Subject: Clipless pedal for our trail bikes, left side

Hello,

Our trail bike riders want a clipless pedal that also supports the shoe around the cleat. They often clip in on rough ground, without looking down and with either face of the pedal uppermost, so the cleat has to find its way in by feel. We need 50,000 left-hand pedals a year. The right-hand version will follow as a mirror image.

The pedal screws into a standard left crank (9/16 inch x 20 TPI, left-hand thread, ISO 6695) and is tightened with a hexagon key from behind the crank, to 40 N m. It takes our two-bolt steel cleat. This has a round post at its nose and another at its tail, 34 mm apart over their outer faces, with a flat wing on each side of each post to hold it down by.

One pedal should weigh no more than 250 g. It may be up to 120 mm long fore and aft, 42 mm thick over both faces, and reach 105 mm out from the crank's face. The support for the shoe should be at least 85 mm long.

A rider standing on the binding puts 900 N on it, anywhere across its width. Nothing may take a permanent set, with a margin of 1.5. An upward pull of 300 N at the cleat's tail must not open the binding at any setting. Riders also push off unclipped, sometimes in ordinary shoes, with up to 500 N on the front or rear edge of the support.

Twisting the heel outward should release the shoe at 5 to 20 N m. The rider sets this with an ordinary key, in at least ten steps that can be felt and that stay put on rough trails.

The pedal will see mud, water, road salt and hose washing. An owner should be able to strip and regrease the bearings at home with ordinary tools.

Regards,
Product manager, trail bikes

**Design reasoning**

**What the foot asks for**

The brief has four separate loads: 900 N down on the binding, 300 N up at the cleat's tail, 500 N on the edge of the support, and a heel twist that must let go. I measure along the spindle from the middle of the pedal, with the crank's face at 54.3 mm on one side and the outer end at 40.2 mm on the other.

Either face must work, so I put a binding on each. A single binding on a weighted body would be lighter, but it needs time to settle before the foot arrives, and on rough ground it doesn't get that.

**Finding the hook by feel**

Each binding has a fixed hook for the cleat's nose and a sprung jaw for its tail. The support is a cage round both. A fixed cage has to choose: if its front bar is level with the foot it hides the hook, and if it is low it doesn't support the toe.

So the cage swings on the body. A light spring holds it 13 degrees off level, which drops the front bar by 50 x sin 13° = 11 mm and leaves the hook standing clear. The sole then presses it level. One tread is the other turned half round about the spindle, so the same tilt uncovers both hooks, and the cage is nearly balanced. The spring therefore has little but friction to overcome.

The cage is a closed ring, moulded in PA6-GF30 with a slide on each side for the pivots and the slots that core the arms. The body can't be threaded through a closed ring sideways, so it is lowered in and the pivots are added afterwards. A collar screws in through the hub on the crank side, and an end cap screws in from outside. An acetal sleeve runs between collar and hub.

**Keeping the rider's weight off the balls**

The obvious layout is a ball bearing at the spindle's tip and a plain bush near the crank, 57.5 mm apart. With 900 N in the middle, the ball bearing would take 900 x 39/57.5 = 610 N. A 686 bearing (6 x 13 x 5 mm) has a static rating of about 440 N. A 608 would bear the load, but it is 22 mm across. With 2 mm walls the body is 26 mm thick there. The rails that carry the cleat cross it 9 mm above the axis and would rise to 13, so the pedal would grow from 37 to about 45 mm, past the 42 mm limit.

I keep the 686 for end thrust and light loads, and add a PTFE-lined steel bush, 8 x 10 x 8 mm, under the foot. With the load on the outer sole pad, 22 mm out, this bush takes about 900 x 61/43 = 1,280 N, or 20 MPa over 8 x 8 mm. Even doubled at an edge, that is far below the 140 MPa such linings bear in slow motion.

The spindle is 42CrMo4, cold-forged, turned, hardened and ground. Its worst section is the 10.4 mm shank inside the collar: 1,280 N x 34 mm over a section modulus of 110 mm³ gives 395 MPa. At 38 HRC it yields near 1,000 MPa.

The body is die-cast A380, parted through the spindle's axis, with its bore and threads machined. Its waist is 14.2 mm across with a 10 mm bore. The outer pad bends it with 900 x 18 = 16 N m, which is about 76 MPa against a yield of 160.

**Holding the cleat and letting it go**

Frames and jaws are 2 mm strip, formed in progressive dies, drilled after bending and hardened. At this volume the dies pay. The jaws are case-hardened 16MnCr5, whose hard skin resists a steel cleat. The frames carry the rider and need strength right through, so they are 42CrMo4, hardened to 45 HRC. All hardened steel here, the jaws and their springs included, is baked after plating so that hydrogen doesn't crack it. The notches of hook and closed jaw lie 34.1 mm apart. Each frame is held by four M4 screws in holes that run right through the body, so the two faces share them.

The jaw swings on a 4.3 mm pin about 17 mm below its lip. It opens 12.5 degrees, which moves the lip back 3.7 mm. On entry the cleat's tail pushes it back down a bevel. On release the tail post cams it back, and ramps on the frame lift the cleat.

Between the jaw's legs there is little length for springs. I use two torsion coils of flat wire, 2.3 mm deep and 1.8 mm along the pin. Round 1.8 mm wire would have less than a third of the stiffness in the same length. Each spring gives about 54 N mm a degree. At the setting drawn, three clicks above the slackest, they are wound 18 degrees with the jaw shut, so the lip presses with 2 x 54 x 18/17 = 114 N.

The springs push on a nut plate, which pulls the jaw shut through the tension screw. Four bumps under the screw's head drop into dimples in the jaw, four clicks a turn. The springs themselves hold the bumps down, so no separate detent is needed. The nut plate travels 1.75 mm, which is 10 clicks, and its tongue shows the setting in the jaw's window.

**Putting it together**

1. Pop-up spring into the cage. Middle bush into the body, and the body lowered in with the spring held wound until its leg is in its slot.
2. Collar, with bush, lip seal and sleeve already fitted, through the hub into the body.
3. Spindle from the crank side. Ball bearing and M5 locknut from the outer end, then end cap and cap screw.
4. Each binding is built on the bench: nut plate and tension screw into the jaw, jaw into the frame, wound springs in from below, pin through and riveted. Then it is screwed on.

**Where it stands against the brief**

- **Crank and cleat:** met by size. The thread is 9/16 x 20 left-hand, with an 8 mm socket; M10 screws have the same size and are tightened to more than the 40 N m. Entry, release and the wear of the frame's hook, which has no hard skin, are to be tested with production cleats.
- **Either face, by feel:** met in layout; to be tried by riders.
- **Mass:** met as drawn, 229 g against 250. The pair of platforms for ordinary shoes would take it past 250. It comes off for riding clipped in, but whether it counts is for the buyer to say.
- **Room:** met. 106 mm long (limit 120), 94.5 mm from the crank's face (105), 37 mm thick and about 38 with the jaws open (42).
- **Support length:** met, about 97 mm against 85.
- **900 N with a margin of 1.5:** missed, at worst, by the ball bearing. Spindle and body have the margin; for the frames it isn't shown. The ball bearing may not: with the middle bush at its widest play when new, I estimate up to 380 N on it against its 440. Its outer ring must float instead of being clamped, so that the middle bush takes the weight first. The end cap, which the model tightens against that ring, must then seat on the body. The pop-up spring leaves only 0.4 mm round the cap for a shoulder, so how it seats has to be worked out. I estimate about 800 MPa in the frame beside a front screw. Case-hardened 16MnCr5 yields at perhaps 900 in its core, a margin near 1.1. The frame's 42CrMo4 yields near 1,300 at 45 HRC, for 1,300/800 = 1.6. As the 800 is an estimate and 1.6 only just passes, the stress must be worked out and the frame tested first, with thicker strip if it falls short.
- **300 N upward:** met by the sum at every setting, but not yet with the springs' tolerance. At the lip's front edge the pull acts 4.5 mm ahead of the pin and turns the jaw with 1,350 N mm. Wound 15 degrees at the setting drawn, the springs would hold with 1,600 there, but seven clicks slacker with only about 800. So there are just three clicks below it, worth 800/7 = 114 each, and the springs are wound 18 degrees, which holds with 1,600 + 2 x 54 x 3 - 3 x 114 = 1,580 at the slackest. The 230 to spare is worth 2 degrees of winding, which the tolerance on the legs' angle can use up, so that tolerance and the winding must be settled together. At the tightest click with the jaw open they are wound 38 degrees, which puts 54 x 38/1.59 = 1,290 MPa in the wire; that is near its limit and must be tested.
- **500 N on an edge:** to be tested. A stop of 20 mm² close to the hub would take 500 x 53/13.3 = 2.0 kN, or 100 MPa, close to what moist nylon bears. The cage's stops reach further out and bear on 30 mm² each, so they take 500 x 53/14.5 = 1.8 kN, or 61 MPa. The arms are thinnest beside their slots; their stress with the whole load over one arm has still to be calculated.
- **Ordinary shoes:** missed for a flat, stiff sole. Hook and jaw stand 17.5 and 18.5 mm above the axis and the treads only 6.4 and 8.9, so such a sole rests on the binding. The treads serve lugged or soft soles. A foot can slip there, so a clip-on platform must be added for each face, as a single one would hang underneath. It must rest on treads and binding, to keep the cage level, and has only (42 - 37)/2 = 2.5 mm above the shut jaw, so its strength has to be worked out.
- **Release at 5 to 20 N m:** missed; I estimate 11 to 16, as even the slackest setting has to hold the 300 N. That leaves both ends of the range out of the rider's reach. A jaw pin further forward, for softer springs, and more travel for the nut plate need working out.
- **Ten steps that stay put:** 10 clicks with a 3 mm key, met; their feel and their hold on rough trails are to be tested.
- **Mud, water and salt:** a lip seal closes one end and the cap screw the other, and the steel outside them is plated or stainless. To be tested.
- **Home service:** met. Cap screw, end cap and locknut come off with 3 and 8 mm keys and an 8 mm socket, and the spindle draws out toward the crank with no press fit disturbed. The removable adhesive on the end cap's thread, which also seals the bore, must then be renewed.

One cost of this layout remains: as the middle bush wears, load moves onto the balls. I estimate that it needs renewing at about 0.12 mm of play. The outer ring's room to float must allow for that.

**Open points**

The model that follows has none of these changes yet, and all hold up its release:

- bearing seat and end cap
- platforms
- jaw pin, springs and the nut plate's travel

design.py (build123d, millimetres) builds the pieces and their assembly, and ends with product, the parts list, where each made piece names the folder of its shop programs. Its other words: bodies: what moves as one, the first standing still; joins: how the copies of a body hold; joints: a tree, each at 0 in the pose drawn; holds_by: the pair that keeps a setting, or hand, or load; stops: copies that meet at the end of a range; couples: gears, screws, belts and cables; followers: pushed along until they touch; springs: their two ends; order: each copy with the way it comes from, and how far; show: about six seconds of the product at work; stands: false if it is held, hung or bolted down; mounted: what a wall, door or bench holds; part_of: the larger machine; carries: the load of its use; yearly: how many are made in a year; spec: the ratings, loads, sizes and flows of such a product; turn: leaves its place by turning. Part 1 of 2:

FILE: design.py
"""Left-hand mountain bike pedal: two clipless bindings that pop up out of a plastic cage.

The large pieces are drawn about the spindle: y along it toward the crank, x to the rear of the upper binding."""

from math import acos, asin, atan2, cos, degrees, radians, sin, sqrt, tan

from build123d import *


# Cage: two hubs, four slotted arms and two leaning bars with grip teeth; one tread is the other turned half round
CAGE_Y, ARM_W, HUB_X, ARM_SWEEP = 39.5, 6.4, 13, 19.5
BAR_OUT, BAR_IN, BAR_LEAN, BAR_BOW, BOW_R = 49.9, 44.7, 33, 2.6, 80
CORNER_R, WINDOW_R, EDGE_R, CAGE_DRAFT, CAGE_REACH = 8, 1.2, 0.6, 1, 12
HUB_Z, FRONT_Z, REAR_Z, TOOTH_H = 11, 4.2, 6.7, 2.2
TREAD = [(-60, FRONT_Z + TOOTH_H), (-47.5, FRONT_Z + TOOTH_H, 1), (-45, FRONT_Z + 0.3, 1), (-14, 7.3, 8), (-7.5, HUB_Z, 1),
         (7.5, HUB_Z, 1), (13, 7.3, 6), (33, REAR_Z + 0.2, 1), (35, REAR_Z + TOOTH_H, 1), (60, REAR_Z + TOOTH_H)]
FRONT_GAPS, REAR_GAPS = [(-18.5, -11.5), (11.5, 18.5)], [(-22, -13.5), (-5.3, 5.3), (13.5, 22)]  # between the teeth
GAP_BEVEL = [(-49, FRONT_Z), (-43, FRONT_Z - 3), (-43, FRONT_Z)]  # the front gaps fall away toward the binding
CLEAT_WAY = [(-4.3, 2), (4.3, 2), (5.3, 8), (-5.3, 8)]  # the notch in the front bar, and its ramp
CLEAT_RAMP, CLEAT_RAMP_Y = [(-49, 2.8), (-44, 0.4), (-44, 2.8)], 4.2
SLOT_X, SLOT_L, SLOT_H, SLOT_R, SLOT_DEPTH = 30, 19, 4.4, 1.5, 18
BOSS_D, BOSS_Y, HUB_BORE = 21.8, -27, 18.3
HUB_PAD = [(-34.5, 6.8), (-32.6, 6.8), (-31.5, 3.6, 2.5), (BOSS_Y, 3.6)]
CORE_X, CORE_W, CORE_H, CORE_DEPTH = 14.3, 5.5, 9, 3.6  # pockets in the hub on the crank side
STOP_X, STOP_Y, STOP_Z, STOP_W, STOP_L, STOP_H = 14.75, 25.9, -4, 9.7, 8.9, 6  # stops under the body's lugs
BUTTRESS_Y, BUTTRESS_Z = 29.9, 3  # behind the lugs the stops rise along the arm
STOP_CORE_Y, STOP_CORE_D = 32, 2.6  # a blind hole cores each stop's root
POCKET_D, POCKET_Y = 18, -35.6  # room for the pop-up spring
POP_UP = 13

# Body: a waisted barrel between two screw blocks with sole pads, and wings that cover the jaw pins
BODY_OUT, BODY_IN, BLOCK_X, BLOCK_Y, PAD_Y = -26.8, 29.5, 22, 18.3, (19, 25.4)
INNER_BLOCK, OUTER_BLOCK = (20.4, 25.6), (21.6, 26.2)  # where the wings and the middle end
WAIST_D, BARREL_D, NECK_D, PANEL_W, PANEL_H, BODY_DRAFT = 14.2, 17.4, 20, 6.4, 0.4, 3
BLEND_D, BLEND_FROM = 23, 0.88  # the barrel flares into the screw blocks, from this share of its length
SEAT_Z, PAD_Z, PAD_R, LUG_X, LUG_L, LUG_Z = 7.5, 11.3, 0.4, 19.4, 9.8, 6.5
WING = [(14.3, -SEAT_Z), (18.5, 2), (21.7, 5), (21.7, SEAT_Z)]
SOLE_PAD = [(2.9, PAD_Y[0] + 0.1, 0.6), (6.1, PAD_Y[1] - 1.2, 0.6), (6.1, PAD_Y[1], 0.6)]
SADDLE, SADDLE_L = [(4.5, 7.6), (1, 9), (-1, 9), (-4.5, 7.6)], 7  # carries the hump of the rail
EAR_ROOM, EAR_ROOM_X = [(18, 6.2), (20.2, 7.6), (18, 7.6)], 14.6  # clears the bend of the pin ear
SCREW_X, SCREW_Y, SCREW_D, SCREW_PITCH = 10.25, 21, 4, 0.7
SCREWS = GridLocations(2 * SCREW_X, 2 * SCREW_Y, 2, 2).locations
SCREW_BOSS_D, LEAD_IN_D, LEAD_IN_DEPTH = 8, 5.2, 0.8  # round the tapped holes and cast into their mouths

# Ball bearing 686-2RS at the spindle's tip; polymer bush 12 x 14 x 8 and lip seal 12 x 16 x 3 in the collar's head
BEARING_Y, BEARING_W, BEARING_BORE, BEARING_D = -21, 5, 6, 13
BEARING = Pos(0, BEARING_Y, 0) * Rot(-90, 0, 0)
BUSH_Y, BUSH_L, JOURNAL_D, BUSH_D, BUSH_PLAY = 35, 8, 12, 14, 0.04
SEAL_D, SEAL_W = 16, 3
SHOULDER_Y, JOURNAL_R = BEARING_Y + BEARING_W, (JOURNAL_D - BUSH_PLAY) / 2

# PTFE-lined bush 8 x 10 x 8 (ISO 3547), pressed against a land in the body's waist: it takes the rider's weight off the balls
MID_BUSH_Y, MID_BUSH_BORE, MID_BUSH_D, MID_BUSH_PLAY = (-8, 0), 8, 10, 0.03
LAND_D, LAND_Y = 9, MID_BUSH_Y[1] + 1.5

# The body's bore from the outer end, each step as (diameter, where it ends); both ends are tapped M14 x 1
END_THREAD, END_PITCH, BORE_D, CAP_TAPPED_Y, COLLAR_TAPPED_Y, COUNTERBORE = 14, 1, 11, -19.8, 17, 2
CORE_Y = COLLAR_TAPPED_Y - 2 * END_PITCH
BORE_STEPS = [(0, BODY_OUT), (END_THREAD, CAP_TAPPED_Y), (BEARING_D, SHOULDER_Y), (MID_BUSH_D, MID_BUSH_Y[1]), (LAND_D, LAND_Y), (BORE_D, CORE_Y),
              (END_THREAD - END_PITCH, COLLAR_TAPPED_Y), (END_THREAD, BODY_IN - COUNTERBORE), (END_THREAD + 0.1, BODY_IN)]
FUNNEL = [(0, SHOULDER_Y), (BORE_D / 2, SHOULDER_Y), (LAND_D / 2, MID_BUSH_Y[0]), (0, MID_BUSH_Y[0])]  # leads the middle bush into its seat

# Spindle: crank thread 9/16 x 20 TPI, left-hand (ISO 6695); the shank tapers from the journal to the middle bush's track
CRANK_D, CRANK_PITCH, CRANK_Y, CRANK_L = 14.29, 1.27, 54.3, 12.2
FLANGE_D, FLANGE_W, RELIEF_D, RELIEF_W, RELIEF_R, FLARE_R = 18, 1.6, 12.4, 2.4, 0.8, 4
SOCKET_AF, SOCKET_DEPTH = 8.1, 8  # for an 8 mm hexagon key
TIP_D, M5_PITCH, TIP_Y, TIP_THREAD_Y, SEAT_Y = 5, 0.8, -29.4, BEARING_Y + 0.4, BEARING_Y + 1.4
SHANK_D, SHANK_Y, UNDERCUT, UNDERCUT_R = 10.4, 30, 0.1, 0.5  # a round undercut ends the bearing seat
TRACK_R, TRACK_Y, TRACK_LEAD = (MID_BUSH_BORE - MID_BUSH_PLAY) / 2, LAND_Y + 0.5, 0.2  # ground, with a lead-in
TIP_EDGE = [(0, TIP_Y), (TIP_D / 2 - 0.5, TIP_Y), (TIP_D / 2, TIP_Y + 0.5), (TIP_D / 2, SEAT_Y), (BEARING_BORE / 2 - 0.2, SEAT_Y),
            (BEARING_BORE / 2, SEAT_Y + 0.2), (BEARING_BORE / 2, SHOULDER_Y - 1.4), (BEARING_BORE / 2 - UNDERCUT, SHOULDER_Y - 1),
            (BEARING_BORE / 2 - UNDERCUT, SHOULDER_Y, UNDERCUT_R - 0.1)]
TRACK_EDGE = [(TRACK_R - TRACK_LEAD, SHOULDER_Y), (TRACK_R, SHOULDER_Y + 3 * TRACK_LEAD), (TRACK_R, TRACK_Y)]
SHANK_EDGE = [(SHANK_D / 2, SHANK_Y, 20), (JOURNAL_R, BUSH_Y), (JOURNAL_R, CRANK_Y - FLANGE_W - 0.8, FLARE_R), (FLANGE_D / 2, CRANK_Y - FLANGE_W + 0.3)]
CRANK_EDGE = [(FLANGE_D / 2, CRANK_Y), (RELIEF_D / 2, CRANK_Y, RELIEF_R), (RELIEF_D / 2, CRANK_Y + RELIEF_W), (CRANK_D / 2, CRANK_Y + RELIEF_W + 0.9),
              (CRANK_D / 2, CRANK_Y + CRANK_L - 0.9), (CRANK_D / 2 - 0.9, CRANK_Y + CRANK_L), (0, CRANK_Y + CRANK_L)]

# Collar: right-hand thread, 5 N m; it seats on the body's end, holds bush and seal, and carries its sleeve, the cage's inner pivot
COLLAR_Y, COLLAR_D, COLLAR_CHAMFER, SPLINES, FLUTE_D, FLUTE_DEPTH = (40.4, 46.2), 21, 0.5, 10, 4, 1
SLEEVE_D, SLEEVE_Y = 18.2, (BODY_IN + 0.1, COLLAR_Y[0] - 0.7)
TUBE_D, SLEEVE_PLAY, SLEEVE_DRAFT, COLLAR_THREAD_Y = 16, 0.15, 0.1, (20, BODY_IN - 1.5 * END_PITCH)
NOSE_D, NOSE_Y, SEAL_Y = 12.6, COLLAR_THREAD_Y[0] - 0.7, COLLAR_Y[1] - SEAL_W
COLLAR_EDGE = [(NOSE_D / 2, NOSE_Y), (END_THREAD / 2, COLLAR_THREAD_Y[0]), (END_THREAD / 2, BODY_IN), (TUBE_D / 2, BODY_IN),
               (TUBE_D / 2, COLLAR_Y[0]), (COLLAR_D / 2, COLLAR_Y[0]), (COLLAR_D / 2, COLLAR_Y[1] - COLLAR_CHAMFER),
               (COLLAR_D / 2 - COLLAR_CHAMFER, COLLAR_Y[1])]
COLLAR_BORE = [(SEAL_D / 2 + 0.2, COLLAR_Y[1]), (SEAL_D / 2, COLLAR_Y[1] - 0.5), (SEAL_D / 2, SEAL_Y), (BUSH_D / 2 + 0.2, SEAL_Y),
               (BUSH_D / 2, SEAL_Y - 0.5), (BUSH_D / 2, BUSH_Y), (JOURNAL_D / 2 + 0.4, BUSH_Y), (BORE_D / 2, BODY_IN)]  # seats with lead-ins
SLEEVE_EDGE = [((TUBE_D + SLEEVE_PLAY) / 2 + SLEEVE_DRAFT, SLEEVE_Y[1]), (SLEEVE_D / 2, SLEEVE_Y[1]),
               (SLEEVE_D / 2 - SLEEVE_DRAFT, SLEEVE_Y[0]), ((TUBE_D + SLEEVE_PLAY) / 2, SLEEVE_Y[0])]

# End cap: it screws into the body with 5 N m, clamps the outer ring and is the cage's outer pivot; countersunk for ISO 10642 M5
CAP_D, CAP_Y, CAP_W, CAP_CHAMFER, CAP_SCREW_HEAD = 19, -40.2, 1.2, 0.7, 11.2
CAP_THREAD_Y, NUT_ROOM_D, CAP_SCREW_D, CAP_SCREW_L = (BEARING_Y - 1.3, BODY_OUT - 1.5), 10.2, 5, 10
CAP_SOCKET_DEPTH, CHIP_ROOM = 4.8, 0.5  # the cap screw covers a socket for the 8 mm key and shuts the grease port
NUT_ROOM_Y = CAP_Y + CAP_SCREW_L
CAP_EDGE = [(0, BEARING_Y), (NOSE_D / 2, BEARING_Y), (NOSE_D / 2, CAP_THREAD_Y[0] + 0.7), (END_THREAD / 2, CAP_THREAD_Y[0]),
            (END_THREAD / 2, CAP_Y + CAP_W), (CAP_D / 2, CAP_Y + CAP_W), (CAP_D / 2, CAP_Y + CAP_CHAMFER), (CAP_D / 2 - CAP_CHAMFER, CAP_Y), (0, CAP_Y)]

# Sheet of frames and jaws, and the eyes for the pin that joins them
SHEET, BEND_R, K_FACTOR = 2, 3, 0.43
PIN_X, PIN_Z, PIN_HOLE, EYE_R = 17.7, -0.5, 4.5, 4.3


def allowance(angle):
    return radians(abs(angle)) * (BEND_R + K_FACTOR * SHEET)


def polar(r, angle):
    return r * cos(radians(angle)), r * sin(radians(angle))


# Binding frame: a two-bolt mountain cleat lies on its rails, with its two round posts in the notches of hook and jaw, 34 apart,
# and the wings beside the posts under their lips
HOOK_Z, HOOK_FRONT, HOOK_NOTCH, HOOK_SLOPE, FOOT_Y = 17.5, -22.2, -17.7, 45, 15.1
RAIL_Y, RAIL_W, EAR_R, FRAME_END = 14.3, 3.9, 4, 22
EAR_Y, CORNER_Y = 20, 22.4
HUMP_TOP, HUMP_SLOPE = 2, 24
RAMP_X, RAMP_Y, RAMP_L, RAMP_SLOPE = 8.6, (12, 14.5), 2.1, 35  # release ramps, which also stop the closed jaw
TAB_X, TAB_Z, TAB_L = 13.5, (-3.5, 0.5), 2.6  # the tabs that take the springs and stop the open jaw
CLEARANCE_HOLE, COUNTERSINK_D = 4.3, 6.6

# Lengths in the frame's flat blank
MID_R = BEND_R + SHEET / 2
FRAME_Z, EYE_Z = SEAT_Z + SHEET, PIN_Z - EYE_R
HOOK_RISE, HOOK_RUN = polar(2 * MID_R, HOOK_SLOPE)
FLANK = (HOOK_Z - FRAME_Z - 2 * MID_R + HOOK_RISE) / polar(1, HOOK_SLOPE)[1]
HOOK_FLAT = FOOT_Y - HOOK_RUN - polar(FLANK, HOOK_SLOPE)[0]
FOOT = HOOK_FLAT + allowance(HOOK_SLOPE) + FLANK
HUMP_X = HUMP_TOP / 2 + polar(2 * MID_R, HUMP_SLOPE)[1] + polar(SHEET, HUMP_SLOPE)[0]
HUMP_STEP = allowance(HUMP_SLOPE) + SHEET
HUMP_END = -HUMP_X + 2 * HUMP_STEP + HUMP_TOP + 2 * allowance(HUMP_SLOPE)
RAMP_END = RAMP_X + allowance(RAMP_SLOPE) + RAMP_L
TAB_END = TAB_X - allowance(90) - TAB_L


def side(x, y, *radius):
    """Where a point of the frame's side lies in the flat blank."""
    return x + (HUMP_END - HUMP_X) * (x > 0), y - FOOT_Y + FOOT + allowance(HOOK_SLOPE), *radius


def ear(x, z, *radius):
    """Where a point of the pin ear lies in the flat blank."""
    return side(x, EAR_Y - allowance(90) - (SEAT_Z - BEND_R - z), *radius)


def rail_bend(x, angle):
    return (x, side(0, RAIL_Y + RAIL_W + 1)[1]), (x, side(0, RAIL_Y - 1)[1]), angle


# Half the blank, from the hook back to the pin ear and forward again; each bend is (from, to, angle)
FRAME_OUTER = [(HOOK_FRONT, 0), (HOOK_FRONT, 2.2, 10), side(-16.9, FOOT_Y), side(-12.95, SCREW_Y + EAR_R, 3.9),
               side(EAR_R - SCREW_X, SCREW_Y + EAR_R, 3.9), side(EAR_R - SCREW_X, RAIL_Y + RAIL_W, 0.5),
               side(SCREW_X - EAR_R, RAIL_Y + RAIL_W, 0.5), side(SCREW_X - EAR_R, SCREW_Y + EAR_R, 3.9),
               side(14, SCREW_Y + EAR_R, 12), side(FRAME_END, CORNER_Y, 2.5)]
FRAME_INNER = [ear(FRAME_END, EYE_Z, 4.2), ear(TAB_X + 1.6, EYE_Z, 1), ear(TAB_X + 0.4, TAB_Z[0], 0.8),
               ear(TAB_END, TAB_Z[0], 1), ear(TAB_END, TAB_Z[1], 1), ear(TAB_X + 0.2, TAB_Z[1], 0.3),
               ear(15.1, 2.5, 2), side(15.8, EAR_Y + 0.2, 0.95), side(13.7, EAR_Y + 0.2, 0.95), side(13.3, 16.5, 1), side(8, 16.5, 0.9),
               side(8, RAMP_Y[1], 0.9), side(RAMP_END, RAMP_Y[1], 0.5), side(RAMP_END, RAMP_Y[0], 1), side(6.5, RAMP_Y[0], 1.5),
               side(6.5, RAIL_Y, 0.4), side(-6.5, RAIL_Y, 1), side(-10, 16.7, 1.1), (-11, 10.5, 2.5), (-15.7, 7.6, 1.2),
               (-15.7, 3.3, 1), (HOOK_NOTCH, 1.7, 3), (HOOK_NOTCH, 0)]
FRAME_BENDS = [((-23, HOOK_FLAT), (-14, HOOK_FLAT), -HOOK_SLOPE), ((-19, FOOT), (-9, FOOT), HOOK_SLOPE),
               rail_bend(-HUMP_X, HUMP_SLOPE), rail_bend(HUMP_STEP - HUMP_X, -HUMP_SLOPE),
               rail_bend(HUMP_END - HUMP_STEP - allowance(HUMP_SLOPE), -HUMP_SLOPE),
               rail_bend(HUMP_END - allowance(HUMP_SLOPE), HUMP_SLOPE),
               (side(RAMP_X, RAMP_Y[1] + 0.5), side(RAMP_X, RAMP_Y[0] - 0.5), RAMP_SLOPE),
               (side(FRAME_END + 0.5, EAR_Y), side(14.9, EAR_Y), -90),
               (ear(TAB_X, TAB_Z[0] - 0.5), ear(TAB_X, TAB_Z[1] + 0.5), 90)]

# Jaw: a U with a notched lip and a sloping back; "down" runs along the back, "under" square to it
JAW_Z, JAW_NOTCH, JAW_FLAT, JAW_SLOPE, JAW_OPEN = 18.5, 16.4, 7, 60, 12.5
LIP_BEVEL = 1.2  # a lead-in at 45 degrees, down which the cleat's tail pushes the jaw back
JAW_FRONT = RAMP_X + polar(BEND_R + SHEET, RAMP_SLOPE)[1] + polar(RAMP_L, RAMP_SLOPE)[0]
TOE_X, TOE_W, TOE_R = 11, 2.1, 0.5  # a toe on each leg rises against the frame's tab when the jaw is open
LEG_Y = EAR_Y - BEND_R - SHEET - 0.25
BACK_X, BACK_SLOPE, BACK_L, TAIL_W, TAIL_R, SCREW_UNDER = 18.9, 25, 12.8, 5, 4.5, 6.6
CLICKS, CLICK_R, CLICK_H, DIMPLE_D = 4, 3.4, 0.25, 2  # dimples in the tail for the bumps under the tension screw's head
DIMPLES = PolarLocations(CLICK_R, CLICKS, 45).locations
WINDOW_W, NUT_DOWN, NUT_T = 4.4, 4.4, 2.5
NUT_TRAVEL, NUT_SLACK = 7 * SCREW_PITCH / CLICKS, 3 * SCREW_PITCH / CLICKS  # the window stops the nut plate seven clicks tighter and three slacker
NUT_STOP = NUT_TRAVEL + CLICK_H + 0.05  # at the tight end it leaves room for the lift of the last click

# Lengths in the jaw's flat blank, and half its outline; the back is no wider than the flat between the shoulders
SHOULDER = (LEG_Y - SHEET / 2 - JAW_FLAT - MID_R) / polar(1, JAW_SLOPE)[0]
KNEE = JAW_FLAT + allowance(JAW_SLOPE) + SHOULDER
KNEE_Z = JAW_Z - SHEET / 2 - MID_R - polar(SHOULDER, JAW_SLOPE)[1]
EYE = KNEE + allowance(90 - JAW_SLOPE) + KNEE_Z - PIN_Z
TOE = EYE - TOE_R + (PIN_Z - TAB_Z[0] + TOE_R + polar(PIN_X - TOE_X - TOE_R, JAW_OPEN)[1]) / polar(1, JAW_OPEN)[0]
HEEL = TOE + TOE_W
SETBACK = (BEND_R + SHEET) * tan(radians(BACK_SLOPE / 2))
BACK_START = BACK_X + allowance(BACK_SLOPE) - SETBACK
TAIL_DOWN, TAIL_UNDER = BACK_L - BEND_R - SHEET, BEND_R + SHEET
TAIL = BACK_START + TAIL_DOWN
TAIL_END = TAIL + allowance(90) - TAIL_UNDER + SCREW_UNDER + TAIL_R
JAW_EDGE = [(JAW_NOTCH, 0), (JAW_NOTCH, 2.2, 4), (JAW_FRONT, 5.2, 2), (JAW_FRONT, KNEE + 3.5, 4), (JAW_FRONT + 0.6, TOE, 0.8),
            (TOE_X, TOE, TOE_R), (TOE_X, HEEL, 1), (PIN_X - 0.8, HEEL, 3), (FRAME_END, EYE + 2.2, 4.4),
            (FRAME_END, KNEE + 3.5, 4), (BACK_X - 0.1, JAW_FLAT + 4.6, 2), (BACK_X - 0.1, JAW_FLAT - 0.1, 0.5), (25.3, TAIL_W, 6),
            (TAIL_END, TAIL_W, TAIL_R), (TAIL_END, 0)]
JAW_BENDS = [((13, JAW_FLAT), (BACK_X, JAW_FLAT), -JAW_SLOPE), ((13, KNEE), (FRAME_END + 1, KNEE), JAW_SLOPE - 90),
             ((BACK_X, JAW_FLAT + 0.5), (BACK_X, -JAW_FLAT - 0.5), -BACK_SLOPE), ((TAIL, JAW_FLAT), (TAIL, -JAW_FLAT), -90)]
LIP = [*JAW_EDGE[1:3], (JAW_FRONT, LEG_Y)]
WINDOW_ROUND = degrees(asin((NUT_DOWN + NUT_T + NUT_STOP - TAIL_DOWN) / BEND_R))  # how far it runs round the tail's bend
WINDOW = (BACK_START + NUT_DOWN - NUT_SLACK, TAIL + allowance(WINDOW_ROUND))
BACK = Pos(BACK_X + SETBACK, 0, JAW_Z) * Rot(0, BACK_SLOPE, 0)
ADJUSTER = BACK * Pos(0, 0, -SCREW_UNDER) * Rot(0, 90, 0)

# Nut plate: its shoulders slide under the jaw's back, and the springs' legs pass beside its boss and press on its wings from behind
TONGUE_W, BOSS_W, WING_UNDER, BOSS_UNDER, NUT_SHOULDER = 4, 4.2, 2.2, 3.9, SHEET + 0.1 - SCREW_UNDER

NUT_EDGE = [(0.2 - SCREW_UNDER, TONGUE_W / 2, 0.5), (NUT_SHOULDER, TONGUE_W / 2, 0.3), (NUT_SHOULDER, TAIL_W, 1), (WING_UNDER, TAIL_W, 0.6),
            (WING_UNDER, BOSS_W / 2, 0.3), (BOSS_UNDER, BOSS_W / 2, 1.1)]

# Riveted jaw pin
PIN_D, PIN_HEAD_D, PIN_HEAD_H, PIN_Y = 4.3, 6.2, 0.8, EAR_Y - BEND_R
PIN_HEAD = [(0, PIN_Y + PIN_HEAD_H), (PIN_HEAD_D / 2, PIN_Y + PIN_HEAD_H, 0.5), (PIN_HEAD_D / 2, PIN_Y), (PIN_D / 2, PIN_Y)]

# Frame screw: M4 with a small countersunk head; socket no. 10 of ISO 10664, 2.8 over the lobes and 2.05 between them
SCREW_HEAD_D, LOBES_DEPTH = 6.2, 1.3
SCREW_L = 9
SCREW_HEAD = [(SCREW_D / 2, (SCREW_D - COUNTERSINK_D) / 2), (SCREW_HEAD_D / 2, (SCREW_HEAD_D - COUNTERSINK_D) / 2),
              (SCREW_HEAD_D / 2, 0.1), (0, 0.1)]
SIX_LOBES = [(*polar(1.74, 30 * k), 0.25) if k % 2 else (*polar(0.92, 30 * k), 0.55) for k in range(12)]

# Tension screw: M4 with a flanged head for a 3 mm hexagon key
ADJUSTER_HEAD_D, ADJUSTER_HEAD_H, ADJUSTER_AF, ADJUSTER_DEPTH = 9.4, 2.8, 3.05, 2

ADJUSTER_HEAD = [(SCREW_D / 2, 0), (ADJUSTER_HEAD_D / 2, 0), (ADJUSTER_HEAD_D / 2, 1, 0.4), (3.9, 1.1),
                 (3.3, ADJUSTER_HEAD_H, 1), (0, ADJUSTER_HEAD_H)]
RIDGE = [(CLICK_R - 0.4, 0), (CLICK_R - 0.1, -CLICK_H), (CLICK_R + 0.1, -CLICK_H), (CLICK_R + 0.4, 0)]
BUMPS_AF = 5.3  # the bumps are what the corners of a square keep of a ridge under the head
SCREW_RUN_OUT = 1.5 * SCREW_PITCH
STAKE_D, STAKE_H = 4.6, 0.5  # the staked tip keeps screw and nut plate together
ADJUSTER_L = BACK_L - NUT_DOWN + NUT_SLACK + STAKE_H + CLICK_H + 0.05
STAKED_TIP = [(0, -ADJUSTER_L), (STAKE_D / 2, -ADJUSTER_L), (STAKE_D / 2, 0.2 - ADJUSTER_L), (SCREW_D / 2, STAKE_H - ADJUSTER_L)]

# Torsion springs; each is wound up by its preload, in degrees, as it is fitted
WIRE_W, WIRE_H, COILS, COIL_Y = 2.3, 1.8, 4, 3.15  # flat wire, wound on edge
COIL_PITCH = 2.05  # clears the wire's inner edge, which winding thickens by up to an eighth; drawn as a rectangle
COIL_R = 2 * WIRE_W
COIL = Vector(PIN_X, 0, PIN_Z) + Vector(1, 0, -1).normalized() * (COIL_R - (WIRE_W + PIN_D) / 2)  # the legs' load lays the coil against the pin
JAW_PRELOAD, POP_PRELOAD = 18, 55
POP_WIRE, POP_R, POP_PITCH, POP_COILS, POP_BEND, POP_LEG, POP_HOLE = 1.2, 8, 1.25, 3, 2.4, 2.4, 1.4
POP_Y = POCKET_Y + POP_BEND + 0.1


def tangent(point, radius, way):
    """A leg that touches point: where it leaves the coil, in degrees from x toward z, and its length."""
    reach = point - COIL
    return degrees(atan2(reach.Z, reach.X) + way * acos(radius / reach.length)) % 360, sqrt(reach.length ** 2 - radius ** 2)


NUT_LEG = tangent((ADJUSTER * Pos(WING_UNDER, 0, NUT_DOWN + NUT_T)).position, COIL_R + WIRE_W / 2, 1)
TAB_LEG = tangent(Vector(TAB_X - BEND_R, 0, TAB_Z[0]), COIL_R + WIRE_W / 2, -1)
COIL_ANGLE, LEG_PAST = 360 * COILS + TAB_LEG[0] - NUT_LEG[0], 1


def outline(corners):
    """A face through corners (x, y) or (x, y, radius)."""
    with BuildSketch() as sketch:
        Polygon(*[c[:2] for c in corners], align=None)
        for x, y, radius in (c for c in corners if len(c) > 2):
            fillet(sketch.vertices().sort_by_distance((x, y, 0))[0], radius)
    return sketch.face() if sketch.face().normal_at().Z > 0 else -sketch.face()


def mirrored(corners):
    """The same corners on the other side of the x axis, run through backward."""
    return [(x, -y, *r) for x, y, *r in reversed(corners)]


def half_turn(corners):
    """The same corners on the pedal's other face."""
    return [(-x, -y, *r) for x, y, *r in corners]


def both_faces(z):
    return Plane.XY.offset(z), Plane.XY.rotated((0, 180, 0)).offset(z)


def folded(corners, bends):
    """A sheet blank, bent: each bend starts at its line and turns what lies to the left of it up by its angle."""
    part = Solid.extrude(outline(corners), (0, 0, SHEET))
    for a, b, angle in reversed(bends):
        line, length, width = Plane(a, Vector(b) - Vector(a), (0, 0, 1)).location, (Vector(b) - Vector(a)).length, allowance(angle)
        part, zone = part.moved(line.inverse()), Solid.make_box(length, width, SHEET)
        strip, axis = (part & zone).solid(), Axis((0, 0, SHEET + BEND_R if angle > 0 else -BEND_R), (1, 0, 0))
        sections = [(strip & Pos(0, width * k / 4) * zone.faces().sort_by(Axis.Y)[0]).face() for k in range(5)]
        flange, rest = sorted((part - zone).solids(), key=lambda s: s.distance_to(sections[-1].center()))
        if abs(strip.volume - sections[0].area * width) < 1e-4:
            bend = Solid.revolve(sections[0], angle, axis)
        else:  # the strip tapers through the bend
            bend = Solid.make_loft([section.outer_wire().translate((0, -width * k / 4, 0)).rotate(axis, angle * k / 4)
                                    for k, section in enumerate(sections)])
        part = (rest + bend + flange.translate((0, -width, 0)).rotate(axis, angle)).moved(line)
    return part


def turned(corners):
    """A solid about the spindle's axis, through corners (radius, y)."""
    with BuildPart() as part:
        with BuildSketch():
            add(outline(corners))
        revolve(axis=Axis.Y)
    return part.part


def ring(bore, outside, start, end):
    return turned([(bore / 2, start), (outside / 2, start), (outside / 2, end), (bore / 2, end)])


def cage_loft(bar, width, corner, way):
    """The cage's outside (way 1) or its window (way -1): upright, drafted arms between two leaning, bowed bars."""
    draft, lean, sweep, sections = *(tan(radians(a)) for a in (CAGE_DRAFT, BAR_LEAN, ARM_SWEEP)), []
    for z in (-CAGE_REACH, 0, CAGE_REACH):
        y, ends = width - way * abs(z) * draft, []
        for s in (1, -1):
            x = bar - s * z * lean
            ends.append([(s * HUB_X, y, CORNER_R), (s * (x - BAR_BOW), y - (x - BAR_BOW - HUB_X) * sweep, corner), (s * x, 0, BOW_R)])
        half = ends[1][::-1] + ends[0]
        sections.append(outline(half + mirrored(half[1:-1])).outer_wire().moved(Pos(0, 0, z)))
    return Solid.make_loft(sections, ruled=True)


def cage_slots():
    """The slots through the arms, and the pockets that core the hub."""
    with BuildPart() as slots:
        with BuildSketch(Plane.XZ.offset(-CAGE_Y)):
            with GridLocations(2 * SLOT_X, 0, 2, 1):
                RectangleRounded(SLOT_L, SLOT_H, SLOT_R)
        extrude(amount=SLOT_DEPTH, taper=CAGE_DRAFT)
        mirror(about=Plane.XZ)
        with BuildSketch(Plane.XZ.offset(-CAGE_Y)):
            with GridLocations(2 * CORE_X, 0, 2, 1):
                RectangleRounded(CORE_W, CORE_H, SLOT_R)
        extrude(amount=CORE_DEPTH, taper=CAGE_DRAFT)
    return slots.part


def cage_bores():
    """The outer pivot with the cap's recess and a slot for the spring's leg; the hub's bore with the spring's pocket"""
    with BuildPart() as pivot:
        with BuildSketch(Plane.XZ.offset(-POCKET_Y)):
            Circle(END_THREAD / 2 + 0.1)
            with Locations(Rot(0, 0, -POP_UP) * Pos(-POP_BEND, -POP_R + 1.5)):
                SlotOverall(3 + POP_HOLE, POP_HOLE, rotation=90)
        extrude(amount=CAGE_Y + POCKET_Y + 1, taper=-0.6)
        floor = CAP_Y + CAP_W + 0.2
        add(turned([(0, floor), (CAP_D / 2 + 0.15, floor), (CAP_D / 2 + 0.2, -CAGE_Y - 1), (0, -CAGE_Y - 1)]))
    shank, hub = POCKET_D / 2 + 0.1, CAGE_Y - ARM_W - 0.5
    return pivot.part, turned([(0, POCKET_Y), (POCKET_D / 2, POCKET_Y), (shank, BODY_OUT), (shank, hub), (HUB_BORE / 2 - 0.04, hub),
                               (HUB_BORE / 2 + 0.04, CAGE_Y + 0.5), (0, CAGE_Y + 0.5)])


def cage_valleys():
    """What is cut from one tread to leave its teeth and the way in for the cleat."""
    front, rear, across = Plane.YZ.offset(-BAR_OUT - 8), Plane.YZ.offset(BAR_IN - 10), 18
    with BuildPart() as valleys:
        for plane, floor, gaps in ((front, FRONT_Z, FRONT_GAPS), (rear, REAR_Z, REAR_GAPS)):
            with BuildSketch(plane):
                for a, b in gaps:
                    Polygon((a, floor), (b, floor), (b + 3, floor + 3), (a - 3, floor + 3), align=None)
            extrude(amount=across)
        with BuildSketch(front):
            add(outline(CLEAT_WAY))
        extrude(amount=across)
        with BuildSketch(Plane.XZ):
            add(outline(CLEAT_RAMP))
        extrude(amount=CLEAT_RAMP_Y, both=True)
        for a, b in FRONT_GAPS:
            with BuildSketch(Plane.XZ.offset(-b)):
                add(outline(GAP_BEVEL))
            extrude(amount=b - a)
    return valleys.part


def make_cage():
    with BuildPart() as cage:
        add(cage_loft(BAR_OUT, CAGE_Y, CORNER_R, 1))
        add(cage_loft(BAR_IN, CAGE_Y - ARM_W, WINDOW_R, -1), mode=Mode.SUBTRACT)
        with BuildSketch(Plane.XZ):  # both treads
            add(outline(TREAD + half_turn(TREAD)))
        extrude(amount=CAGE_Y + 1, both=True, mode=Mode.INTERSECT)
        tread = [edge for face in cage.faces() if abs(face.normal_at().Z) > 0.7 for edge in face.edges()]
        fillet([edge for edge in tread if tread.count(edge) == 1], EDGE_R)
        add(ring(0, BOSS_D, 1 - CAGE_Y, BOSS_Y))
        with BuildSketch(Plane.YX):  # the hub's pad runs on over the boss
            add(outline(HUB_PAD + mirrored(HUB_PAD)))
        extrude(amount=HUB_Z, both=True)
        with BuildSketch(Plane.XY.offset(STOP_Z)):  # stops
            with Locations((-STOP_X, STOP_Y), (STOP_X, STOP_Y)):
                RectangleRounded(STOP_W, STOP_L, 0.8, align=(Align.CENTER, Align.MIN))
        extrude(amount=-STOP_H, taper=CAGE_DRAFT)
        with BuildSketch(Plane.XY.offset(STOP_Z)):
            with Locations((-STOP_X, BUTTRESS_Y), (STOP_X, BUTTRESS_Y)):
                RectangleRounded(STOP_W, STOP_Y + STOP_L - BUTTRESS_Y, 0.8, align=(Align.CENTER, Align.MIN))
        extrude(amount=BUTTRESS_Z - STOP_Z, taper=CAGE_DRAFT)
        with BuildSketch(Plane.XY.offset(STOP_Z - STOP_H)):
            with Locations((-STOP_X, STOP_CORE_Y), (STOP_X, STOP_CORE_Y)):
                Circle(STOP_CORE_D / 2)
        extrude(amount=STOP_H, taper=CAGE_DRAFT, mode=Mode.SUBTRACT)
        add([cage_valleys(), cage_valleys().rotate(Axis.Y, 180), cage_slots(), *cage_bores()], mode=Mode.SUBTRACT)
    return cage.part


def spring_slot():
    """Takes the pop-up spring's leg as the body is lowered into the cage"""
    with BuildPart() as slot:
        with BuildSketch(Plane.XZ.offset(-BODY_OUT - POP_LEG - 0.1)):
            with Locations((POP_BEND, -POP_R - 2.5)):
                SlotCenterToCenter(5, POP_HOLE, rotation=90)
        extrude(amount=POP_LEG + 1, taper=-BODY_DRAFT)
    return slot.part


def screw_block(tip, back):
    """One end of the body, drawn on the crank side; tip and back are where its wings and its middle end."""
    with BuildPart() as block:
        with BuildSketch():
            add(outline([(-BLOCK_X, BLOCK_Y), (BLOCK_X, BLOCK_Y), (BLOCK_X, tip), (SCREW_X + 0.25, back, 3),
                         (-SCREW_X - 0.25, back, 3), (-BLOCK_X, tip)]))
        extrude(amount=SEAT_Z, both=True, taper=BODY_DRAFT)
        with BuildSketch(Plane.XZ):
            add(outline(WING + half_turn(WING)))
        extrude(amount=BODY_IN, both=True, mode=Mode.INTERSECT)
        with BuildSketch(*both_faces(PAD_Z)):
            add(outline(SOLE_PAD + half_turn(mirrored(SOLE_PAD))))
        extrude(amount=SEAT_Z - PAD_Z - 1.2, taper=-BODY_DRAFT)
        bottom, *_, top = block.faces().sort_by(Axis.Z)
        fillet(bottom.edges() + top.edges(), PAD_R)
        with BuildSketch(Plane.XZ.offset(-PAD_Y[0] - 0.5)):
            add(outline(SADDLE + half_turn(SADDLE)))
        extrude(amount=SADDLE_L)
        with BuildSketch():
            with Locations((-SCREW_X, SCREW_Y), (SCREW_X, SCREW_Y)):
                Circle(SCREW_BOSS_D / 2)
        extrude(amount=SEAT_Z, both=True, taper=BODY_DRAFT)
        with BuildSketch(*[Plane(Rot(0, turn, 0) * Plane.YZ.offset(EAR_ROOM_X).location) for turn in (0, 180)]):
            add(outline(EAR_ROOM))
        extrude(amount=BLOCK_X, mode=Mode.SUBTRACT)
    return block.part


def body_casting():
    with BuildPart() as lugs:  # one meets a stop of the cage at rest, the other when the cage is trodden level
        with BuildSketch():
            with Locations((0, BODY_IN - 5)):
                RectangleRounded(2 * LUG_X, LUG_L, 0.6)
        extrude(amount=LUG_Z, both=True, taper=BODY_DRAFT)
        for tilt in (0, -POP_UP):
            split(bisect_by=Plane(Rot(0, tilt, 0) * Pos(0, 0, STOP_Z)))
    waist = ThreePointArc((BARREL_D / 2, -BLOCK_Y), (WAIST_D / 2, 0), (BARREL_D / 2, BLOCK_Y))
    with BuildPart() as blends:  # they end at the frames' seats
        with BuildSketch():
            with BuildLine():
                blend = TangentArc(waist @ BLEND_FROM, (BLEND_D / 2, BLOCK_Y + 0.5), tangent=waist % BLEND_FROM)
                Polyline(blend @ 1, (0, BLOCK_Y + 0.5), (0, (blend @ 0).Y), blend @ 0)
            make_face()
        revolve(axis=Axis.Y)
        mirror(about=Plane.XZ)
        Box(2 * BLOCK_X, 2 * BODY_IN, 2 * SEAT_Z, mode=Mode.INTERSECT)
    with BuildPart() as body:
        with BuildSketch():
            with BuildLine():
                add(waist)
                Polyline((BARREL_D / 2, BLOCK_Y), (BARREL_D / 2, PAD_Y[1] - 0.2), (NECK_D / 2, PAD_Y[1] - 0.1), (NECK_D / 2, BODY_IN),
                         (0, BODY_IN), (0, BODY_OUT),
                         (NECK_D / 2, BODY_OUT), (NECK_D / 2, 0.1 - PAD_Y[1]), (BARREL_D / 2, 0.2 - PAD_Y[1]), (BARREL_D / 2, -BLOCK_Y))
            make_face()
        revolve(axis=Axis.Y)
        with BuildSketch():  # name panel
            Rectangle(PANEL_W, 2 * RAIL_Y)
        extrude(amount=WAIST_D / 2 + PANEL_H, both=True, taper=BODY_DRAFT)
        add([screw_block(*INNER_BLOCK), screw_block(*OUTER_BLOCK).mirror(Plane.XZ), lugs.part, blends.part])
        add(spring_slot(), mode=Mode.SUBTRACT)
        with BuildSketch(*both_faces(SEAT_Z)):
            with Locations(SCREWS):
                Circle(LEAD_IN_D / 2)
        extrude(amount=-LEAD_IN_DEPTH, taper=30, mode=Mode.SUBTRACT)
    return body.part


def make_body():
    with BuildPart() as body:
        add(body_casting())
        for (_, start), (d, end) in zip(BORE_STEPS, BORE_STEPS[1:]):
            add(ring(0, d, start, end), mode=Mode.SUBTRACT)
        add(turned(FUNNEL), mode=Mode.SUBTRACT)
        with Locations(SCREWS):
            Hole(SCREW_D / 2)
    return body.part


def make_spindle():
    with BuildPart() as spindle:
        with BuildSketch():
            add(outline(TIP_EDGE + TRACK_EDGE + SHANK_EDGE + CRANK_EDGE))
        revolve(axis=Axis.Y)
        with BuildSketch(Plane.XZ.offset(-CRANK_Y - CRANK_L)):
            RegularPolygon(SOCKET_AF / 2, 6, major_radius=False, rotation=30)
        extrude(amount=SOCKET_DEPTH, mode=Mode.SUBTRACT)
    return spindle.part


def make_collar():
    with BuildPart() as collar:
        with BuildSketch():
            add(outline([*COLLAR_EDGE, *COLLAR_BORE, (BORE_D / 2, NOSE_Y)]))
        revolve(axis=Axis.Y)
        with BuildSketch(Plane.XZ.offset(-COLLAR_Y[1])):
            with PolarLocations(COLLAR_D / 2 - FLUTE_DEPTH + FLUTE_D / 2, SPLINES):
                Circle(FLUTE_D / 2)
        extrude(amount=COLLAR_Y[1] - COLLAR_Y[0], mode=Mode.SUBTRACT)
    return collar.part


def make_cage_sleeve():
    return turned(SLEEVE_EDGE)


def make_end_cap():
    outer_face = Plane.XZ.offset(-CAP_Y)
    with BuildPart() as cap:
        with BuildSketch():
            add(outline(CAP_EDGE))
        revolve(axis=Axis.Y)
        add(ring(0, NUT_ROOM_D, NUT_ROOM_Y, BEARING_Y), mode=Mode.SUBTRACT)
        with Locations(outer_face):
            CounterSinkHole(CAP_SCREW_D / 2, CAP_SCREW_HEAD / 2, counter_sink_angle=90)
            Hole(SOCKET_AF / 2 + 0.05, CAP_SOCKET_DEPTH + CHIP_ROOM)
        with BuildSketch(outer_face):
            RegularPolygon(SOCKET_AF / 2, 6, major_radius=False, rotation=30)
        extrude(amount=-CAP_SOCKET_DEPTH, mode=Mode.SUBTRACT)
    return cap.part

def make_frame():
    with BuildPart() as frame:
        with Locations((0, 0, HOOK_Z - SHEET)):
            add(folded(FRAME_OUTER + FRAME_INNER, FRAME_BENDS))
        mirror(about=Plane.XZ)
        with Locations((0, 0, FRAME_Z)), Locations(SCREWS):
            CounterSinkHole(CLEARANCE_HOLE / 2, COUNTERSINK_D / 2, SHEET, 90)
        with Locations(Plane.XZ * Pos(PIN_X, PIN_Z)):
            Hole(PIN_HOLE / 2)
    return frame.part


def make_jaw():
    with BuildPart() as jaw:
        with Locations((0, 0, JAW_Z - SHEET)):
            add(folded(JAW_EDGE, JAW_BENDS))
        mirror(about=Plane.XZ)
        with BuildSketch(Plane.XY.offset(JAW_Z - LIP_BEVEL)):
            add(outline([(0, -LEG_Y), *mirrored(LIP), *LIP, (0, LEG_Y)]))
        extrude(amount=LIP_BEVEL + 0.2, taper=-45, mode=Mode.SUBTRACT)
        with BuildSketch(Plane(BACK * Rot(-90, 0, 0))):  # window
            start, (under, down) = NUT_DOWN - NUT_SLACK, polar(2 * TAIL_UNDER, WINDOW_ROUND)
            add(outline([(start, -1), (start, TAIL_UNDER), (TAIL_DOWN, TAIL_UNDER), (TAIL_DOWN + down, TAIL_UNDER - under), (BACK_L, -1)]))
        extrude(amount=WINDOW_W / 2, both=True, mode=Mode.SUBTRACT)
        with Locations(Plane.XZ * Pos(PIN_X, PIN_Z)):
            Hole(PIN_HOLE / 2)
        with Locations(ADJUSTER * Pos(0, 0, BACK_L)):
            Hole(CLEARANCE_HOLE / 2, SHEET + 0.5)
            with Locations(DIMPLES):
                Cone(0, DIMPLE_D / 2, DIMPLE_D / 2, align=(Align.CENTER, Align.CENTER, Align.MAX), mode=Mode.SUBTRACT)
    return jaw.part


def make_nut_plate():
    with BuildPart() as plate:
        with BuildSketch():
            add(outline(NUT_EDGE + mirrored(NUT_EDGE)))
            Circle(SCREW_D / 2, mode=Mode.SUBTRACT)
        extrude(amount=NUT_T)
    return plate.part


def make_jaw_pin():
    return turned(PIN_HEAD + mirrored(PIN_HEAD))


def screw(edge, drive, depth):
    """A screw along z through corners (radius, z), with the drive's outline sunk into its head."""
    with BuildPart() as part:
        with BuildSketch(Plane.XZ):
            add(outline(edge))
        revolve()
        with BuildSketch(Plane.XY.offset(edge[-1][1])):
            add(outline(drive))
        extrude(amount=-depth, mode=Mode.SUBTRACT)
    return part.part


def shank(length, d=SCREW_D):
    return [(0, -length), (0.4 * d, -length), (d / 2, 0.1 * d - length)]


def hexagon(across_flats):
    return [polar(across_flats / sqrt(3), 60 * k) for k in range(6)]


def make_frame_screw():
    return screw(shank(SCREW_L) + SCREW_HEAD, SIX_LOBES, LOBES_DEPTH)


def bumped_screw(stem):
    """The tension screw's head, with its click bumps, on a stem through corners (radius, z)."""
    with BuildPart() as part:
        with BuildSketch(Plane.XZ):
            add(outline(RIDGE))
        revolve()
        Box(BUMPS_AF, BUMPS_AF, 1, mode=Mode.INTERSECT)
        add(screw(stem + ADJUSTER_HEAD, hexagon(ADJUSTER_AF), ADJUSTER_DEPTH))
    return part.part


def make_tension_screw():
    return bumped_screw(STAKED_TIP)


def jaw_spring_path(hand):
    """From the tip behind the nut plate to the tip behind the frame's tab; hand 1 lies toward the crank."""
    place = Pos(COIL + (0, hand * COIL_Y, 0)) * Rot(90, 0, 0) * Rot(0, 0, NUT_LEG[0])
    coil = Edge.make_helix(COIL_PITCH, COIL_PITCH * COIL_ANGLE / 360, COIL_R)
    coil = coil.mirror(Plane.XY) if hand > 0 else coil
    nut_leg = Edge.make_line((COIL_R, -NUT_LEG[1] - LEG_PAST), coil @ 0)
    tab_leg = Edge.make_line(coil @ 1, coil @ 1 + polar(TAB_LEG[1] + LEG_PAST, COIL_ANGLE + 90))
    return [edge.moved(place) for edge in (nut_leg, coil, tab_leg)]


def pop_up_path():
    """From the tip in the cage to the tip in the body."""
    coil = Edge.make_helix(POP_PITCH, POP_PITCH * POP_COILS, POP_R, (0, POP_Y, 0), (0, 1, 0), lefthand=True)
    coil = coil.rotate(Axis.Y, degrees(atan2((coil @ 0).Z, (coil @ 0).X)) + 90)
    legs = []
    for end, way in ((coil @ 0, -1), (coil @ 1, 1)):
        knee = end + (way * POP_BEND, way * POP_BEND, 0)
        legs.append([Edge.make_tangent_arc(end, (way, 0, 0), knee), Edge.make_line(knee, knee + (0, way * POP_LEG, 0))])
    return [edge.reversed() for edge in legs[0][::-1]] + [coil] + legs[1]


def jaw_spring(hand):
    nut_leg, coil, tab_leg = jaw_spring_path(hand)
    with BuildPart() as spring:
        for edge, leg in ((nut_leg, nut_leg), (coil, nut_leg), (tab_leg, tab_leg)):
            with BuildSketch(Plane(edge @ 0, x_dir=(0, 1, 0), z_dir=leg % 0)):
                Rectangle(WIRE_H, WIRE_W)
            sweep(path=edge, is_frenet=edge is coil)
    return spring.part


def make_inner_spring():
    return jaw_spring(1)


def make_outer_spring():
    return jaw_spring(-1)


def make_pop_up_spring():
    path = pop_up_path()
    with BuildPart() as spring:
        with BuildSketch(Plane(path[0] @ 0, z_dir=path[0] % 0)):
            Circle(POP_WIRE / 2)
        sweep(path=Wire(path))
    return spring.part


# Bought parts; bushes and seal come oversize for their seats and are drawn as pressed in

def make_inner_ring():
    with BuildPart() as race:
        add(ring(BEARING_BORE, 8.2, 0, BEARING_W), rotation=(90, 0, 0))
    return race.part


def make_outer_ring():
    with BuildPart() as race:
        add([ring(11.1, BEARING_D, 0, BEARING_W), ring(8.3, 11.1, 0.3, BEARING_W - 0.3)], rotation=(90, 0, 0))
    return race.part


def make_bush():
    return ring(JOURNAL_D, BUSH_D, BUSH_Y, BUSH_Y + BUSH_L)


def make_middle_bush():
    return ring(MID_BUSH_BORE, MID_BUSH_D, *MID_BUSH_Y)


def make_seal():
    r = JOURNAL_D / 2
    return turned([(r + 0.6, 0), (SEAL_D / 2, 0), (SEAL_D / 2, SEAL_W), (r + 1.2, SEAL_W), (r + 1.2, 1),
                   (r + 0.4, SEAL_W - 0.2), (r - 0.15, SEAL_W - 0.5)])


def make_locknut():
    with BuildPart() as nut:
        extrude(outline(hexagon(8)), 4.7)
        with Locations((0, 0, 5.45)):
            Cone(3.75, 3.2, 1.5)
        Hole(TIP_D / 2)
    return nut.part


def make_cap_screw():
    head = [(CAP_SCREW_D / 2, (CAP_SCREW_D - CAP_SCREW_HEAD) / 2), (CAP_SCREW_HEAD / 2, 0), (0, 0)]
    return screw(shank(CAP_SCREW_L, CAP_SCREW_D) + head, hexagon(3), 1.9)


AXLE = Pos(0, 0, JAW_Z)
FACES = [AXLE, AXLE * Rot(0, 180, 0)]

if __name__ == "__main__":
    frame, jaw, nut_plate, pin = make_frame(), make_jaw(), make_nut_plate(), make_jaw_pin()
    inner_spring, outer_spring = make_inner_spring(), make_outer_spring()
    frame_screw, tension_screw = make_frame_screw(), make_tension_screw()
    assembly = Compound(children=[
        AXLE * make_spindle(),  # Spindle-1
        AXLE * make_body(),  # Body-1
        AXLE * Rot(0, -POP_UP, 0) * make_cage(),  # Cage-1
        AXLE * make_collar(),  # Collar-1
        AXLE * make_cage_sleeve(),  # Cage sleeve-1
        AXLE * Pos(0, SEAL_Y, 0) * make_seal(),  # Seal-1
        AXLE * make_bush(),  # Bush-1
        AXLE * make_middle_bush(),  # Middle bush-1
        AXLE * BEARING * make_inner_ring(),  # Inner ring-1
        AXLE * BEARING * make_outer_ring(),  # Outer ring-1
        AXLE * Pos(0, BEARING_Y, 0) * Rot(90, 0, 0) * make_locknut(),  # Locknut-1
        AXLE * make_pop_up_spring(),  # Pop-up spring-1
        AXLE * make_end_cap(),  # End cap-1
        AXLE * Pos(0, CAP_Y, 0) * Rot(90, 0, 0) * make_cap_screw(),  # Cap screw-1
        *[face * frame for face in FACES],  # Frame
        *[face * jaw for face in FACES],  # Jaw
        *[face * Pos(PIN_X, 0, PIN_Z) * pin for face in FACES],  # Jaw pin
        *[face * inner_spring for face in FACES],  # Inner spring
        *[face * outer_spring for face in FACES],  # Outer spring
        *[face * ADJUSTER * Pos(0, 0, NUT_DOWN) * nut_plate for face in FACES],  # Nut plate
        *[face * ADJUSTER * Pos(0, 0, BACK_L) * tension_screw for face in FACES],  # Tension screw
        *[face * Pos(0, 0, FRAME_Z) * at * frame_screw for face in FACES for at in SCREWS],  # Frame screw
    ])


def spot(place, point=(0, 0, 0)):
    return (place * Pos(point)).position


def thread(male, d, pitch, start, end):
    return {"male": male, "d": d, "pitch": pitch, "from": start, "to": end}


def made(name, material, finish, **more):
    return {name: {"folder": name.lower().replace(" ", "_").replace("-", "_"), "material": material, "finish": finish, **more}}


Y, OUT = [0, 1, 0], [0, -1, 0]
RIDER, PULL = 900, 300  # newtons: down on the body's sole pads or a frame's rails or hook, and up on a jaw in a sprint
TURNS = [-360 * NUT_SLACK / SCREW_PITCH, 360 * NUT_TRAVEL / SCREW_PITCH]
BINDINGS = [(n, name, face, Plane(face).z_dir, Plane(face * ADJUSTER)) for n, name, face in zip((1, 2), ("upper", "lower"), FACES)]
RED, FRAME_SCREWS = "#b3202a anodised", [f"Frame screw-{n + 1}" for n in range(len(FACES) * len(SCREWS))]

product = {
    "name": "Clipless pedal with pop-up cage, left", "yearly": 50000, "part_of": "bicycle", "stands": False, "mounted": ["Spindle-1"],
    "pieces": {
        **made("Spindle", "alloy steel 42CrMo4", "chrome"),
        **made("Body", "aluminium A380", "#c4b992 paint", threads=[
            thread(False, END_THREAD, END_PITCH, (0, BODY_IN - COUNTERBORE, 0), (0, COLLAR_TAPPED_Y, 0)),
            thread(False, END_THREAD, END_PITCH, (0, BODY_OUT, 0), (0, CAP_TAPPED_Y, 0)),
            *[thread(False, SCREW_D, SCREW_PITCH, spot(at, (0, 0, SEAT_Z)), spot(at, (0, 0, -SEAT_Z))) for at in SCREWS]]),
        **made("Cage", "PA6-GF30", "black plastic"),
        **made("Collar", "aluminium 6061-T6", RED, threads=[thread(True, END_THREAD, END_PITCH, *[(0, y, 0) for y in COLLAR_THREAD_Y])]),
        **made("Cage sleeve", "acetal (POM)", "black plastic"),
        **made("End cap", "aluminium 6061-T6", RED, threads=[thread(True, END_THREAD, END_PITCH, *[(0, y, 0) for y in CAP_THREAD_Y])]),
        **made("Pop-up spring", "stainless spring steel 301", "stainless steel", flexible=True),
        **made("Frame", "alloy steel 42CrMo4", "chrome"),
        **made("Jaw", "case-hardening steel 16MnCr5", "chrome"),
        **made("Jaw pin", "case-hardening steel 16MnCr5", "zinc steel", set=True),
        **made("Inner spring", "spring steel", "zinc steel"),
        **made("Outer spring", "spring steel", "zinc steel"),
        **made("Nut plate", "steel DC01", "zinc steel", threads=[thread(False, SCREW_D, SCREW_PITCH, (0, 0, 0), (0, 0, NUT_T))]),
        **made("Tension screw", "cold-heading steel C10C", "chrome", set=True,
               threads=[thread(True, SCREW_D, SCREW_PITCH, (0, 0, -SCREW_RUN_OUT), (0, 0, STAKE_H - ADJUSTER_L))]),
        **made("Frame screw", "bolt steel 23MnB4", "zinc steel", threads=[thread(True, SCREW_D, SCREW_PITCH, (0, 0, -SHEET), (0, 0, -SCREW_L))]),
        "Inner ring": {"bought": "BEARING 686"},
        "Outer ring": {"bought": "BEARING 686"},
        "Locknut": {"bought": "ISO7040 M5"},
        "Cap screw": {"bought": "ISO10642 M5x10", "finish": "zinc steel"},
        "Bush": {"bought": "self-lubricating polymer sleeve bush 12x14x8", "material": "PA6-GF30", "finish": "dark grey plastic", "grams": 0.5},
        "Middle bush": {"bought": "PTFE-lined wrapped steel bush ISO 3547 8x10x8", "material": "steel", "finish": "zinc steel", "grams": 1.6},
        "Seal": {"bought": "shaft seal 12x16x3 NBR", "material": "rubber NBR", "finish": "black rubber", "grams": 0.5}},
    "bodies": {
        "spindle": ["Spindle-1", "Inner ring-1", "Locknut-1"],
        "pedal": ["Body-1", "Collar-1", "Cage sleeve-1", "Seal-1", "Bush-1", "Middle bush-1", "Outer ring-1", "Pop-up spring-1",
                  "End cap-1", "Cap screw-1", *FRAME_SCREWS,
                  *[f"{piece}-{n}" for piece in ("Frame", "Jaw pin", "Inner spring", "Outer spring") for n in (1, 2)]],
        "cage": ["Cage-1"],
        **{f"{name} {body}": [f"{piece}-{n}"] for n, name, *_ in BINDINGS
           for body, piece in (("jaw", "Jaw"), ("screw", "Tension screw"), ("nut", "Nut plate"))}},
    "joins": [
        ["Seal-1", "Collar-1", "press"], ["Bush-1", "Collar-1", "press"], ["Middle bush-1", "Body-1", "press"],
        ["Jaw pin-1", "Frame-1", "stake"], ["Jaw pin-2", "Frame-2", "stake"],
        *[[copy, "Body-1", "glue"] for copy in ("Collar-1", "End cap-1", *FRAME_SCREWS)]],  # removable thread adhesive, which also seals the bore
